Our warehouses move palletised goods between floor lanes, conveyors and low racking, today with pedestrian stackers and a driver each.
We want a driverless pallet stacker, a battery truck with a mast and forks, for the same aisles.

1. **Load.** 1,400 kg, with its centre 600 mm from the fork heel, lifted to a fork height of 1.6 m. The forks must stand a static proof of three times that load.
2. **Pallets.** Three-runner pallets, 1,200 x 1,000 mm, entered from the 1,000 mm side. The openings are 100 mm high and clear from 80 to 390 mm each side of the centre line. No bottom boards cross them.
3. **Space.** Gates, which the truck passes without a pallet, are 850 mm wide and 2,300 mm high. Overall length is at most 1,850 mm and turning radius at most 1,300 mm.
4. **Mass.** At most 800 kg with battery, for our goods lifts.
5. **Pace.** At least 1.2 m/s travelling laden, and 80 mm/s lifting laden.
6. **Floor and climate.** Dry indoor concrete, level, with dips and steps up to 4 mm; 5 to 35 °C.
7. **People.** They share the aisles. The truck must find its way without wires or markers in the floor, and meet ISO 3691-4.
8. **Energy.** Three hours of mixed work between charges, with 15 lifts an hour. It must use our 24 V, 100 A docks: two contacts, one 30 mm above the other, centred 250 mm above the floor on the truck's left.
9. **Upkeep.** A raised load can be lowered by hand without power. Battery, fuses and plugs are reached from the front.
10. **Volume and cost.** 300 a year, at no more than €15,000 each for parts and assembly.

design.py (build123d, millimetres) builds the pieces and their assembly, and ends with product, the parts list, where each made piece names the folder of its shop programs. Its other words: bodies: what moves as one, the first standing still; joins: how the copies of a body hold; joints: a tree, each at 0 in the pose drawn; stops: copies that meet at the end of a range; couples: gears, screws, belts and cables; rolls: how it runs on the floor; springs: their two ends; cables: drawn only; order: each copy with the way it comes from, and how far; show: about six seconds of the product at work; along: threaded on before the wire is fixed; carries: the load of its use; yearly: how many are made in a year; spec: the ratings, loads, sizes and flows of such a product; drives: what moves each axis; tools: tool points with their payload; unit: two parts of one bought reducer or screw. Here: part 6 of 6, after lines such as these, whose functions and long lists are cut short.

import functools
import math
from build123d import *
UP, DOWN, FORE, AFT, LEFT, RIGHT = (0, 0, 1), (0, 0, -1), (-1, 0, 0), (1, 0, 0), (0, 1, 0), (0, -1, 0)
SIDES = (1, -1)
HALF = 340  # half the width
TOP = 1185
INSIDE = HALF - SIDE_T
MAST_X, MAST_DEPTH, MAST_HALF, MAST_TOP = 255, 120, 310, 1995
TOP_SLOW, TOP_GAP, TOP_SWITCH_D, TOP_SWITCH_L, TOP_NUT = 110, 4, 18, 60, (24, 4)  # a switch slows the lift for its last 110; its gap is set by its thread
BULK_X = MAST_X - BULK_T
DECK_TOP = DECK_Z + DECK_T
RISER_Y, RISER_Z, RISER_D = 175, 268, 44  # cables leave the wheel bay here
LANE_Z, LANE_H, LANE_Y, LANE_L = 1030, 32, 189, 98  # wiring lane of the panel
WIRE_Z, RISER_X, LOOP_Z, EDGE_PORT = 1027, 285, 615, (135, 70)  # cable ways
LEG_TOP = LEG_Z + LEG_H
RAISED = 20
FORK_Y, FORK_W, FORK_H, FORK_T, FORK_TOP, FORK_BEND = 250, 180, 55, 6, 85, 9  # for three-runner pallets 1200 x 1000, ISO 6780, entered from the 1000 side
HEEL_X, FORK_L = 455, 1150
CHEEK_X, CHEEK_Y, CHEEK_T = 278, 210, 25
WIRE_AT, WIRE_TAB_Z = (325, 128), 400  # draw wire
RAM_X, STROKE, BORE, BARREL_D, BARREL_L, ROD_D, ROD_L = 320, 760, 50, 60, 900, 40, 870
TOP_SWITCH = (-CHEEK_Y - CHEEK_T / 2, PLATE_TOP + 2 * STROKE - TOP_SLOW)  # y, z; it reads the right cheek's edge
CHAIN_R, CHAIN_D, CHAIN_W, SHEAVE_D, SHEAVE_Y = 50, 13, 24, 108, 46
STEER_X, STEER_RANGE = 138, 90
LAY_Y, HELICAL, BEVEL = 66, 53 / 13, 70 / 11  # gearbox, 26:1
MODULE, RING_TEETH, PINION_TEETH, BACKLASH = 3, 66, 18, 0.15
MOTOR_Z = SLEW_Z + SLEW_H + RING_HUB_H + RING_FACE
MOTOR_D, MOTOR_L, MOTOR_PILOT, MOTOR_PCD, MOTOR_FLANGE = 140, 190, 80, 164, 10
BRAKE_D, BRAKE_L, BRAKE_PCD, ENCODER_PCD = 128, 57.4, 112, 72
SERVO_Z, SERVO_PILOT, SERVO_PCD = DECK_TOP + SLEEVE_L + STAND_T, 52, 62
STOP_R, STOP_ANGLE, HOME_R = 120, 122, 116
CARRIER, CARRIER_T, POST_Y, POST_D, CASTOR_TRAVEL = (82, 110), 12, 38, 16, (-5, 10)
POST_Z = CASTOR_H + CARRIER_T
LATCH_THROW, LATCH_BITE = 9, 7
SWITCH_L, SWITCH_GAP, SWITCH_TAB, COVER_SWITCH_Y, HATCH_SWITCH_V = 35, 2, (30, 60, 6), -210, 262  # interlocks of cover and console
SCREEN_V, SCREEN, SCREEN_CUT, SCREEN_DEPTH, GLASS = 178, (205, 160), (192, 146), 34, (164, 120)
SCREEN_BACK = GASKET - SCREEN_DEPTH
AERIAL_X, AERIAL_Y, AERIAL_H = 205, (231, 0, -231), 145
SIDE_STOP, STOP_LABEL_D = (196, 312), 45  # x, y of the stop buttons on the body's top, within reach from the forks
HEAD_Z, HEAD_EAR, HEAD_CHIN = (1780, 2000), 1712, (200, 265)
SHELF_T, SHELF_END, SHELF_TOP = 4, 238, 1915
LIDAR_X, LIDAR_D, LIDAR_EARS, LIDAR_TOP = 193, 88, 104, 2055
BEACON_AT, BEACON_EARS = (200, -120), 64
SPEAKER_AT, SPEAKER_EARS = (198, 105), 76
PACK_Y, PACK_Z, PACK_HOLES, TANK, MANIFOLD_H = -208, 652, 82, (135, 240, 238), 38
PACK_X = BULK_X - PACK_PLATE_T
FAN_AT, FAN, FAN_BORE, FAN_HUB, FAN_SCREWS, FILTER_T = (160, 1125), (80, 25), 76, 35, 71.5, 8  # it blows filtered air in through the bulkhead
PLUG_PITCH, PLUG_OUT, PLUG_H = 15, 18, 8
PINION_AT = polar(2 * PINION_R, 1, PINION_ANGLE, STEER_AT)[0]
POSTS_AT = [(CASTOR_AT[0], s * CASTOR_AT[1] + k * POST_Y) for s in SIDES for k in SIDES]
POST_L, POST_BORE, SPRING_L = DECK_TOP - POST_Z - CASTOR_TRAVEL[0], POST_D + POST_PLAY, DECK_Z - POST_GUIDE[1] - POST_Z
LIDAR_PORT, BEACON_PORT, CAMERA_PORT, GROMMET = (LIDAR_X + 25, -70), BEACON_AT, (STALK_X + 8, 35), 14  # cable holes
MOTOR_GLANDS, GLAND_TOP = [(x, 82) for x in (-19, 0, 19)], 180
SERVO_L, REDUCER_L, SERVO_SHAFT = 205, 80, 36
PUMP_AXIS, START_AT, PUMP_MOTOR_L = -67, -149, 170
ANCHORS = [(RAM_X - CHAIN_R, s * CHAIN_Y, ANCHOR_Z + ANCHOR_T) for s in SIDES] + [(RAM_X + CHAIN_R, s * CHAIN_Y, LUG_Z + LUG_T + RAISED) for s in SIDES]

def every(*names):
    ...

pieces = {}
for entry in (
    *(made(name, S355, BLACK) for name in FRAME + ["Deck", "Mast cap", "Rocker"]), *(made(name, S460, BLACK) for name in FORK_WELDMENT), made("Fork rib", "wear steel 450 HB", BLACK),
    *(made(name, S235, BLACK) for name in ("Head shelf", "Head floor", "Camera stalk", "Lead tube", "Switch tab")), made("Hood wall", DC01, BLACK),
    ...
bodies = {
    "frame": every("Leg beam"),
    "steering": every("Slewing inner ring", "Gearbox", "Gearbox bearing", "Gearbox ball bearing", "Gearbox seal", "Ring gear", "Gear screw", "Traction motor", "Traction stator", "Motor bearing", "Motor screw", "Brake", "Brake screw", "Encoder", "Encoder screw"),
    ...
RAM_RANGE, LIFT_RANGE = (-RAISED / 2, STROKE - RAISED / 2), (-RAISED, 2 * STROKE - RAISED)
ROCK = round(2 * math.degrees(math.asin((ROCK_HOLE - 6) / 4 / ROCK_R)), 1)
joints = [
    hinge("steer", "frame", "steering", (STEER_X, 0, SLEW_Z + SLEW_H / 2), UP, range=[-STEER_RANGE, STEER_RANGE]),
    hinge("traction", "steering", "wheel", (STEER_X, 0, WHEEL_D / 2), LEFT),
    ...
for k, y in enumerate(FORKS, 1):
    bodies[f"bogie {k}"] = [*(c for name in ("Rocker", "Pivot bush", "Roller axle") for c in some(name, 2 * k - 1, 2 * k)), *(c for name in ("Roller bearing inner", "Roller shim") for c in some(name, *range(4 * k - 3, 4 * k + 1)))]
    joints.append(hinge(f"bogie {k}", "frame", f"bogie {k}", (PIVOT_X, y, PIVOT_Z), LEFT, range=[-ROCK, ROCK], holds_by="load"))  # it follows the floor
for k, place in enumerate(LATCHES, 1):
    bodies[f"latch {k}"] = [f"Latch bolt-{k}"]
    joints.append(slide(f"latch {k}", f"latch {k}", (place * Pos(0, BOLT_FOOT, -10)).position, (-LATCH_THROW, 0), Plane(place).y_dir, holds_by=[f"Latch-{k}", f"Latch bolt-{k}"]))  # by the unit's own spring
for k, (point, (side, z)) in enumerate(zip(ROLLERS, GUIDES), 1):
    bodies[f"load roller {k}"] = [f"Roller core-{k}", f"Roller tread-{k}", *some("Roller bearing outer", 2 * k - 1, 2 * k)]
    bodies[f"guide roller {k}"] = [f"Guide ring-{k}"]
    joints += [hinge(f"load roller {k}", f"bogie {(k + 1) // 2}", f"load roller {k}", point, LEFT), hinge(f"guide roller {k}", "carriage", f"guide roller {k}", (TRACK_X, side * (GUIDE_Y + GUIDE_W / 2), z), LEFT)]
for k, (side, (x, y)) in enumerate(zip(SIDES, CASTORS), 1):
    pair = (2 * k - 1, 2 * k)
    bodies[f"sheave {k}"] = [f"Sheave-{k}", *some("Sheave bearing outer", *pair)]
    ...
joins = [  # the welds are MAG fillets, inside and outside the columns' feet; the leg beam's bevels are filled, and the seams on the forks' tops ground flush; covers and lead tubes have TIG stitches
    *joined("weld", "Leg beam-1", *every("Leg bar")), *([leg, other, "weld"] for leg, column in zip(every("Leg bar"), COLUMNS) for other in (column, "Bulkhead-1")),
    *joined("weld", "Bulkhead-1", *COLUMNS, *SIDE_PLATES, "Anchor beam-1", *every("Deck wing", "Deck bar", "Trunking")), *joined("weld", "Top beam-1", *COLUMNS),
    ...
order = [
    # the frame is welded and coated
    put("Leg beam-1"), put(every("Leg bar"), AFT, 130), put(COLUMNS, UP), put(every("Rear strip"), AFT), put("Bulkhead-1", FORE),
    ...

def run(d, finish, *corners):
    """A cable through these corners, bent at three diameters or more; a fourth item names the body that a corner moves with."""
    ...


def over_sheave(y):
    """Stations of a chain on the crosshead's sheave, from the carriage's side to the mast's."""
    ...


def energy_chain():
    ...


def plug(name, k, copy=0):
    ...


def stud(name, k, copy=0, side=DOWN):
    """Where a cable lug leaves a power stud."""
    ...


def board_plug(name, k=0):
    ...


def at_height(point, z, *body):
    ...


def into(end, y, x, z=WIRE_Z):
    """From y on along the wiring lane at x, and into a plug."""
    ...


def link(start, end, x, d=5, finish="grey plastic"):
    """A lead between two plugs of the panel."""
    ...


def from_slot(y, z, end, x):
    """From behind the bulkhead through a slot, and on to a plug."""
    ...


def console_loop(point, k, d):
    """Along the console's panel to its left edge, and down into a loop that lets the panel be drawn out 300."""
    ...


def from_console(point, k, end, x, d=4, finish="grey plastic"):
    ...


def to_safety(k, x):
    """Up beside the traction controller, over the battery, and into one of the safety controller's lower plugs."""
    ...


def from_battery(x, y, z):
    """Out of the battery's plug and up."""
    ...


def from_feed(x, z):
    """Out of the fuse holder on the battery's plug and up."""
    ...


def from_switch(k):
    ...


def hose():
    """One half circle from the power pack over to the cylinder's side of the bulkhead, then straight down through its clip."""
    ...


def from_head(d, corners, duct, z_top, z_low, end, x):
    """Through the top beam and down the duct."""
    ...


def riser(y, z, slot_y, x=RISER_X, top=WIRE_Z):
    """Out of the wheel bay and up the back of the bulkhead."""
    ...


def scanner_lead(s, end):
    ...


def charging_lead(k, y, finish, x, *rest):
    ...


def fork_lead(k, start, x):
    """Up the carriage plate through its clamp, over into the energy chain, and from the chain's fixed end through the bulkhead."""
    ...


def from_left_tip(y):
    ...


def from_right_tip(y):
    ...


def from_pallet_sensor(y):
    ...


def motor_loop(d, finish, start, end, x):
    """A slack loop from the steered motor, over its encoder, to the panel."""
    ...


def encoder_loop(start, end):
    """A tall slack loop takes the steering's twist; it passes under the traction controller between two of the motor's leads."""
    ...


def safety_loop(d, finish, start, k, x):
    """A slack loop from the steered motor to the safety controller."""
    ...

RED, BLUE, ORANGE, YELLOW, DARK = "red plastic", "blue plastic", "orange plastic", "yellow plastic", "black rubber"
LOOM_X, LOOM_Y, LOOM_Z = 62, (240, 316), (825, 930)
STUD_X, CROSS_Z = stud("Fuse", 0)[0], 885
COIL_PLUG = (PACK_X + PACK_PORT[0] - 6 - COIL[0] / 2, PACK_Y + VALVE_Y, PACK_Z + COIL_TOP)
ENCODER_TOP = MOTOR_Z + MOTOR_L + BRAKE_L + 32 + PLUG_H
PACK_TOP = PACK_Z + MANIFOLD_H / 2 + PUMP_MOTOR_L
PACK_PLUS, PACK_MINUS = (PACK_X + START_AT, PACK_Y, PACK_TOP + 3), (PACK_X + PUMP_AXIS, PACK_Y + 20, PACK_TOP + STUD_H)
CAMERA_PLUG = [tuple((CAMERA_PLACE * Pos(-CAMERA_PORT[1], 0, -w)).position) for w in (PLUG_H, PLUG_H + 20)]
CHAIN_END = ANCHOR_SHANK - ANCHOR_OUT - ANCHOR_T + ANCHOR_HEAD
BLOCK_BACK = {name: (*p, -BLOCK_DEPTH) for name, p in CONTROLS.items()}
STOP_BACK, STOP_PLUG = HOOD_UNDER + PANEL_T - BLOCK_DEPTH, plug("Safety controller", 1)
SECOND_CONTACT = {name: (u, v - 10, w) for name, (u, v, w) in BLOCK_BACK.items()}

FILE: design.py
# Rails; every lead of 6 mm or less holds its own return
#   24 V power, 200 A: battery (own fuse; the key switch turns it on) > battery plug > main contactor (Contactor-1) > two 150 A fuses, in 25 mm2. Fuse-1 feeds the traction controller (80 A, 200 A peak)
#     and the servo drive (30 A). Fuse-2 feeds the pump (130 A), which runs only while the truck stands or creeps, and returns through the traction controller's pump output. All returns meet at that controller's minus stud.
#   24 V charging, 100 A: charging plate > Fuse-3 > Contactor-2 > battery plug, in 25 mm2; the plate is dead while the contactor is open. A flat battery is charged by hand at its socket.
#   24 V auxiliary feed: battery plug > a link under 100 long, in 2.5 mm2 > the fuse holder on the plug, with one blade fuse for each of the next two rails.
#   24 V control, 10 A fuse, in 1.5 mm2 > interface board, which has a fuse for each branch: 6.3 A for the isolated converter (4 A) > computer, screen, radio, lidar, camera;
#     2 A for pump coil and valve; 1 A for charging contactor and for the 5 V regulator; 0.5 A for each of the head, console, fork and fan leads.
#   24 V safety, 5 A fuse > safety controller > scanners, switches, encoders, main contactor's coil, brake, and the logic of both drives.
#   5 V logic and speaker, 0.7 A: regulator on the interface board.
# Loads and their drivers
#   Traction motor and the encoder's first output: traction controller, through slack loops. Steering servo, its encoder and the home switch: servo drive.
#   Pump motor: the traction controller's pump output sets the lifting speed, down to a creep; the proportional valve sets the lowering speed. Both drives, battery and safety controller: the computer's CANopen bus.
#   Pump's start contactor, lowering valve, charging contactor, beacon and speaker: MOSFETs of the interface board. Key, selector, buttons, tip and pallet sensors, top switch: its inputs.
#   Fan (0.1 A): its own socket of the interface board; it runs while the key is on. The tip and pallet sensors' leads are made for energy chains, and lie loose in theirs.
# Stop circuit, ISO 3691-4
#   Stop buttons (all three in series), contact edge, both scanners and the switches of cover and console: two channels each of the safety controller. Reset button and mode selector reach it by their second contacts.
#   Pendant: its three-position hold-to-run and its stop button are two channels each of the safety controller, in the socket's yellow lead; only direction and speed go to the computer.
#     In manual mode the safety controller frees drives, brake, pump and valve only while the hold-to-run is held; letting go or pulling the plug acts like a scanner's trip, whatever the computer commands.
#   It reads speed and direction (the encoder's second output), steering angle (servo drive) and fork height. By these it switches the scanners' fields,
#     and holds the truck to 0.3 m/s forks first, steered past 30 degrees, with the forks over 300, or on the pendant.
#   A scanner's trip takes both drives' torque off on two channels and cuts the brake (1.25 A), which hangs on the safety controller's own output; the supply goes off pump coil and valve.
#   The other stops also drop the main contactor, once the current is off. Its mirror contact is read before each start, and it closes only when the drives have precharged from their logic supply.
cables = [
    # leaf chains BL544 and the plastic energy chain, drawn round, simplified; the pressure hose; the height encoder's wire
    *({"d": CHAIN_D, "finish": "blackened steel", "through": [["carriage", [RAM_X + CHAIN_R, y, ANCHORS[2][2] + CHAIN_END], list(UP)], *over_sheave(y), ["frame", [x, y, z + CHAIN_END], list(DOWN)]]} for x, y, z in ANCHORS[:2]),
    energy_chain(),
    hose(),
    run(1.2, "stainless steel", (*WIRE_AT, LEG_TOP + 76), (*WIRE_AT, WIRE_TAB_Z + RAISED + FORK_T, "carriage")),
    # power
    run(9, RED, *from_battery(-25, 0, 865), at_height(stud("Contactor", 0), 905), stud("Contactor", 0)),
    run(9, RED, stud("Contactor", 1, side=RIGHT), (STUD_X, 15, stud("Contactor", 1, side=RIGHT)[2]), (STUD_X, -8, stud("Fuse", 0, side=LEFT)[2]), stud("Fuse", 0, side=LEFT)),
    run(9, RED, stud("Fuse", 0, side=RIGHT), stud("Fuse", 0, 1, LEFT)),
    run(9, RED, stud("Fuse", 1), stud("Traction controller", 0, side=UP)),
    run(9, RED, stud("Fuse", 1, 1), at_height(stud("Fuse", 1, 1), CROSS_Z), at_height(PACK_PLUS, CROSS_Z), PACK_PLUS),
    run(9, DARK, *from_battery(25, 0, 835), (STUD_X, 72, stud("Traction controller", 1, side=LEFT)[2]), stud("Traction controller", 1, side=LEFT)),
    run(9, DARK, stud("Traction controller", 5, side=RIGHT), (STUD_X, -100, stud("Traction controller", 5, side=RIGHT)[2]), (STUD_X, -118, PACK_MINUS[2] - 2), (PACK_MINUS[0], PACK_MINUS[1] + 6, PACK_MINUS[2] - 2)),
    *(motor_loop(8, ORANGE, (STEER_X + x, y, MOTOR_Z + GLAND_TOP), stud("Traction controller", 2 + k), 60 + 12 * k) for k, (x, y) in enumerate(MOTOR_GLANDS)),
    run(9, RED, stud("Fuse", 1, side=FORE), (122, *stud("Fuse", 1, side=FORE)[1:]), (122, *stud("Steering controller", 0, side=FORE)[1:]), stud("Steering controller", 0, side=FORE)),
    run(9, DARK, stud("Steering controller", 1), at_height(stud("Steering controller", 1), 900), (140, -120, 900), (140, 0, 900), at_height(stud("Traction controller", 1, side=UP), 895), stud("Traction controller", 1, side=UP)),
    run(8, ORANGE, (*PINION_AT, SERVO_Z + SERVO_L + 12), (*PINION_AT, 872), (PINION_AT[0], -260, 872), at_height(plug("Steering controller", 4), 872), plug("Steering controller", 4)),
    charging_lead(0, 160, RED, STUD_X, at_height(stud("Fuse", 0, 2, UP), 930), stud("Fuse", 0, 2, UP)),
    run(9, RED, stud("Fuse", 1, 2, RIGHT), (STUD_X, 250, stud("Fuse", 1, 2, RIGHT)[2]), (STUD_X, 180, stud("Contactor", 0, 1, LEFT)[2]), stud("Contactor", 0, 1, LEFT)),
    run(9, RED, stud("Contactor", 1, 1, UP), at_height(stud("Contactor", 1, 1, UP), stud("Contactor", 0, side=LEFT)[2]), stud("Contactor", 0, side=LEFT)),
    charging_lead(1, 170, DARK, 140, (140, 170, 915), (118, 110, 915), (118, *stud("Traction controller", 1, side=FORE)[1:]), stud("Traction controller", 1, side=FORE)),

    # control supply and buses
    run(5, BLUE, *from_battery(8, 7, 802), *from_feed(-12, 802)[::-1]),
    run(6, BLUE, *from_feed(2, 830), (128, 50, 880), (128, 50, WIRE_Z - 30), (140, 110, WIRE_Z - 12), (140, 290, WIRE_Z - 12), at_height(board_plug("supply"), WIRE_Z - 12), board_plug("supply")),
    run(4, BLUE, *console_loop(SECOND_CONTACT["Key switch"], -1, 4), *from_battery(-8, 7, LOOM_Z[0])[::-1]),
    run(5, BLUE, *from_feed(14, 822), (150, plug("Safety controller", 13)[1], 822), at_height(plug("Safety controller", 13), 822), plug("Safety controller", 13)),
    run(3.5, DARK, (MAST_X + 8, FAN_AT[0], FAN_AT[1] - FAN[0] / 2), (MAST_X + 8, FAN_AT[0], 1070), (MAST_X + 18, FAN_AT[0], 1055), (MAST_X + 18, FAN_AT[0] - 8, LANE_Z + 6), *from_slot(FAN_AT[0] - 8, LANE_Z + 6, board_plug("fan"), 205)),
    run(4, "grey plastic", *from_battery(-8, -7, 830), (110, 10, 870), (146, plug("Computer", 6)[1], 990), at_height(plug("Computer", 6), WIRE_Z - 10), plug("Computer", 6)),
    link(board_plug("converter"), plug("Converter", 0), 212, finish=BLUE), link(plug("Converter", 1), plug("Computer", 9), 200, finish=BLUE),
    link(board_plug("computer"), plug("Computer", 0), 207), link(plug("Computer", 8), plug("Radio", 3), 194), link(plug("Computer", 7), plug("Steering controller", 0), 188),
    link(plug("Safety controller", 5), plug("Computer", 1), 174),
    run(4, "grey plastic", board_plug("charge"), at_height(board_plug("charge"), WIRE_Z + 14), (168, 230, WIRE_Z + 14), (168, 130, 960), (168, 130, 907), at_height(plug("Contactor", 0, 1), 907), plug("Contactor", 0, 1)),
    run(5, "grey plastic", plug("Steering controller", 1), at_height(plug("Steering controller", 1), WIRE_Z), (150, -200, WIRE_Z), (150, -110, WIRE_Z), (150, -100, LOOP_Z + 45), at_height(plug("Traction controller", 3), LOOP_Z + 45), plug("Traction controller", 3)),
    run(5, "grey plastic", COIL_PLUG, at_height(COIL_PLUG, 715), *((PACK_X + PUMP_AXIS, PACK_Y - 88, z) for z in (760, WIRE_Z)), *into(board_plug("pack"), PACK_Y, PACK_X + PUMP_AXIS)),
    run(4, "grey plastic", (PACK_PLUS[0], PACK_Y - 14, PACK_TOP - 11), (PACK_PLUS[0], PACK_Y - 14, 900), (145, -280, 930), (145, -280, WIRE_Z), *into(board_plug("pack", 1), PACK_Y, 145)),
    encoder_loop((STEER_X, 15, ENCODER_TOP), plug("Traction controller", 1)),
    run(4, DARK, (STEER_X, HOME_R, DECK_TOP + 14), (STEER_X, HOME_R, DECK_TOP + 30), (BULK_X - 11, 100, DECK_TOP + 30), (BULK_X - 11, 100, LOOP_Z + 40), (BULK_X - 11, -94, LOOP_Z + 40), (BULK_X - 11, -94, CROSS_Z),
        at_height(plug("Steering controller", 3), CROSS_Z), plug("Steering controller", 3)),
    # stop circuit
    run(5, YELLOW, (WIRE_AT[0] - 18, WIRE_AT[1] + 14, LEG_TOP + 70), (WIRE_AT[0] - 18, WIRE_AT[1] + 14, 200), (RISER_X, 200, 360), (RISER_X, 200, WIRE_Z), *from_slot(200, WIRE_Z, plug("Safety controller", 6), 174)),
    scanner_lead(1, plug("Safety controller", 8)), scanner_lead(-1, plug("Safety controller", 9)),
    run(4, YELLOW, (EDGE_PORT[0], HALF, EDGE_PORT[1]), (EDGE_PORT[0], INSIDE - 6, EDGE_PORT[1]), (EDGE_PORT[0] + 14, INSIDE - 3, 130), (195, INSIDE - 3, 196), (BULK_X - 14, 270, 200), (BULK_X - 18, RISER_Y + 7, 225),
        (BULK_X - 18, RISER_Y + 7, RISER_Z + 10), *riser(RISER_Y + 7, RISER_Z + 10, 184, RISER_X - 12), *from_slot(184, WIRE_Z, plug("Safety controller", 7), 170)),
    from_console(BLOCK_BACK["Stop button"], 0, plug("Safety controller", 1), 176),
    # the side stops' lead shares the plug of the console's stop, and runs on from the left one to the right
    run(4, YELLOW, *((SIDE_STOP[0], SIDE_STOP[1] + 8, z) for z in (STOP_BACK, 1050)), (128, SIDE_STOP[1], 1050), *((x, STOP_PLUG[1], STOP_PLUG[2] - 3) for x in (128, STOP_PLUG[0] - 5))),
    run(4, YELLOW, *((SIDE_STOP[0], SIDE_STOP[1] - 8, z) for z in (STOP_BACK, 1120)), (172, 300, 1120), (172, -308, 1120), *((SIDE_STOP[0], -SIDE_STOP[1], z) for z in (1120, STOP_BACK))),
    from_console(SECOND_CONTACT["Reset button"], 1, plug("Safety controller", 2), 171), from_console(SECOND_CONTACT["Mode selector"], 2, plug("Safety controller", 3), 166),
    run(4, YELLOW, *from_switch(0), *((BULK_X - 6, y, from_switch(0)[1][2]) for y in (COVER_SWITCH_Y, 92)), (BULK_X - 6, 92, LOOP_Z - 40), (212, 92, LOOP_Z + 20), *to_safety(14, 212)[1:]),
    run(4, YELLOW, *from_switch(1), at_height(plug("Safety controller", 0), WIRE_Z + 8), plug("Safety controller", 0)),
    link(board_plug("safety"), plug("Safety controller", 4), 207, 4), link(plug("Safety controller", 11), plug("Contactor", 0), 186, 4, RED), link(plug("Safety controller", 10), plug("Steering controller", 2), 182, finish=YELLOW),
    run(5, YELLOW, plug("Traction controller", 0), at_height(plug("Traction controller", 0), 676), at_height(to_safety(17, 205)[0], 676), *to_safety(17, 205)[1:]),
    safety_loop(4, RED, (STEER_X, -35, MOTOR_Z + MOTOR_L + BRAKE_L), 15, 192), safety_loop(5, "green plastic", (STEER_X + 3, 15, ENCODER_TOP), 16, 199),
    from_console(SECOND_CONTACT["Pendant socket"], 9, plug("Safety controller", 12), 191, 5, YELLOW),
    # console, aerials, head and forks
    *(from_console(BLOCK_BACK[name], 3 + k, board_plug("console", k - 1.5), 161 - 5 * k) for k, name in enumerate(("Start button", "Reset button", "Key switch", "Mode selector"))),
    from_console(BLOCK_BACK["Pendant socket"], 7, plug("Computer", 2), 181), from_console((0, SCREEN_V - 40, SCREEN_BACK - PLUG_H), 8, plug("Computer", 3), 186, 5),
    *(run(3, DARK, (AERIAL_X - 4, y, TOP - 12), (AERIAL_X - 18 - 4 * k, y, TOP - 12), (AERIAL_X - 18 - 4 * k, plug("Radio", k)[1], TOP - 14), at_height(plug("Radio", k), TOP - 16), plug("Radio", k)) for k, y in enumerate(AERIAL_Y)),
    from_head(5, [(LIDAR_PORT[0], -46, SHELF_TOP + 34), (*LIDAR_PORT, SHELF_TOP + 34), (*LIDAR_PORT, 1838)], (6, -5), 1838, 1032, plug("Computer", 4), 200),
    from_head(5, [*CAMERA_PLUG, at_height(CAMERA_PLUG[1], 1735), (*CAMERA_PORT, 1762), (*CAMERA_PORT, 1810), (212, 70, 1848)], (14, -5), 1848, 1024, plug("Computer", 5), 196),
    from_head(3.5, [(*BEACON_AT, SHELF_TOP), (*BEACON_AT, 1852)], (5, 1.5), 1840, 1034, board_plug("head", -1), 192),
    from_head(3.5, [(*SPEAKER_AT, HEAD_Z[0] + SHELF_T + 30), (*SPEAKER_AT, 1844), (206, 150, 1844)], (10, 1.5), 1845, 1030, board_plug("head"), 186),
    from_head(3.5, [(CHEEK_X - TOP_GAP - TOP_SWITCH_L - PLUG_H, *TOP_SWITCH), (193, *TOP_SWITCH), (185, -160, 1870), (208, -60, 1865)], (15, 1.5), 1850, 1025, board_plug("head", 1), 180),
    fork_lead(-1, from_right_tip, 186), fork_lead(0, from_left_tip, 190), fork_lead(1, from_pallet_sensor, 194),
]

product = {
    "name": "Driverless pallet stacker",
    "yearly": 300,
    "pieces": pieces,
    "bodies": bodies,
    "joins": joins,
    "joints": joints,
    "stops": [
        {"joint": "ram", "at": RAM_RANGE[0], "between": ["Piston-1", "Cylinder foot-1"]}, {"joint": "ram", "at": RAM_RANGE[1], "between": ["Piston-1", "Gland-1"]},
        {"joint": "lift", "at": LIFT_RANGE[0], "between": ["Cheek-1", "Leg bar-1"]},  # at the top the ram's stop ends the lift
        *({"joint": f"latch {k}", "at": end, "between": [f"Latch bolt-{k}", f"Latch-{k}"]} for k in (1, 2, 3, 4) for end in (-LATCH_THROW, 0)),
        *({"joint": f"bogie {k}", "at": s * ROCK, "between": [f"Rocker-{2 * k - 1}", f"Rocker screw-{k}"]} for k in (1, 2) for s in SIDES),
        *({"joint": f"castor spring {k}", "at": end, "between": [f"{piece}-{2 * k}", f"Post guide-{2 * k}"]} for k in (1, 2) for end, piece in zip(CASTOR_TRAVEL, ("Post washer", "Stop tube")))],
    "couples": [
        {"follows": "pinion", "drive": "steer", "ratio": -RING_TEETH / PINION_TEETH, "between": ["Pinion-1", "Ring gear-1"]},
        {"follows": "lay shaft", "drive": "traction", "ratio": -BEVEL, "between": ["Gearbox lay shaft-1", "Gearbox output-1"], "unit": True},
        {"follows": "rotor", "drive": "lay shaft", "ratio": -HELICAL, "between": ["Gearbox input-1", "Gearbox lay shaft-1"], "unit": True},
        {"follows": "lift", "drive": "ram", "ratio": 2, "cable": True}],
    "springs": [{"copy": f"Castor spring-{k + 1}", "from": ["frame", [*p, POST_Z + SPRING_L]], "to": [f"castor {k // 2 + 1}", [*p, POST_Z]]} for k, p in enumerate(POSTS_AT)],
    "drives": [
        {"joint": "traction", "by": ["Traction stator-1", "Traction rotor-1"], "rated": 118, "peak": 300, "speed": 690, "brake": True},  # 4.8 N m x 26 x 0.95
        {"joint": "steer", "by": ["Steering motor-1", "Steering shaft-1"], "rated": 160, "peak": 300, "speed": 90},  # 45 N m x 66 / 18
        {"joint": "ram", "by": ["Barrel-1", "Piston rod-1"], "rated": 35000, "peak": 39000, "speed": 48, "brake": True}],
    "tools": [{"on": "Fork-1", "at": [HEEL_X + 600, 0, FORK_TOP + RAISED], "payload_kg": 1400}],
    "carries": [{"on": every("Fork"), "newtons": 13700}],
    "rolls": {"along": list(AFT), "driven_by": "traction",
              "wheels": [["traction", "Wheel tyre-1"], *([f"load roller {k}", f"Roller tread-{k}"] for k in (1, 2, 3, 4)), *([f"castor wheel {k}", f"Castor wheel-{k}"] for k in (1, 2))]},
    "cables": cables,
    "order": order,
    "show": [
        {"move": {"ram": RAM_RANGE[0]}, "seconds": 0.3}, {"move": {"traction": 400}, "seconds": 1.2}, {"move": {"ram": RAM_RANGE[1]}, "seconds": 2}, {"move": {"ram": 60}, "seconds": 1.2},
        {"move": {"steer": STEER_RANGE}, "seconds": 0.6}, {"move": {"steer": -STEER_RANGE}, "seconds": 0.8}, {"move": {"steer": 0}, "seconds": 0.4}, {"move": {"traction": 0, "ram": 0}, "seconds": 1.2}],
    "spec": {"size": [1633, 736, LIDAR_TOP], "grams": 680000,
             "volts": 24, "watts": 4200, "loads": [{"in": "Barrel-1", "bar": 200}]},
}
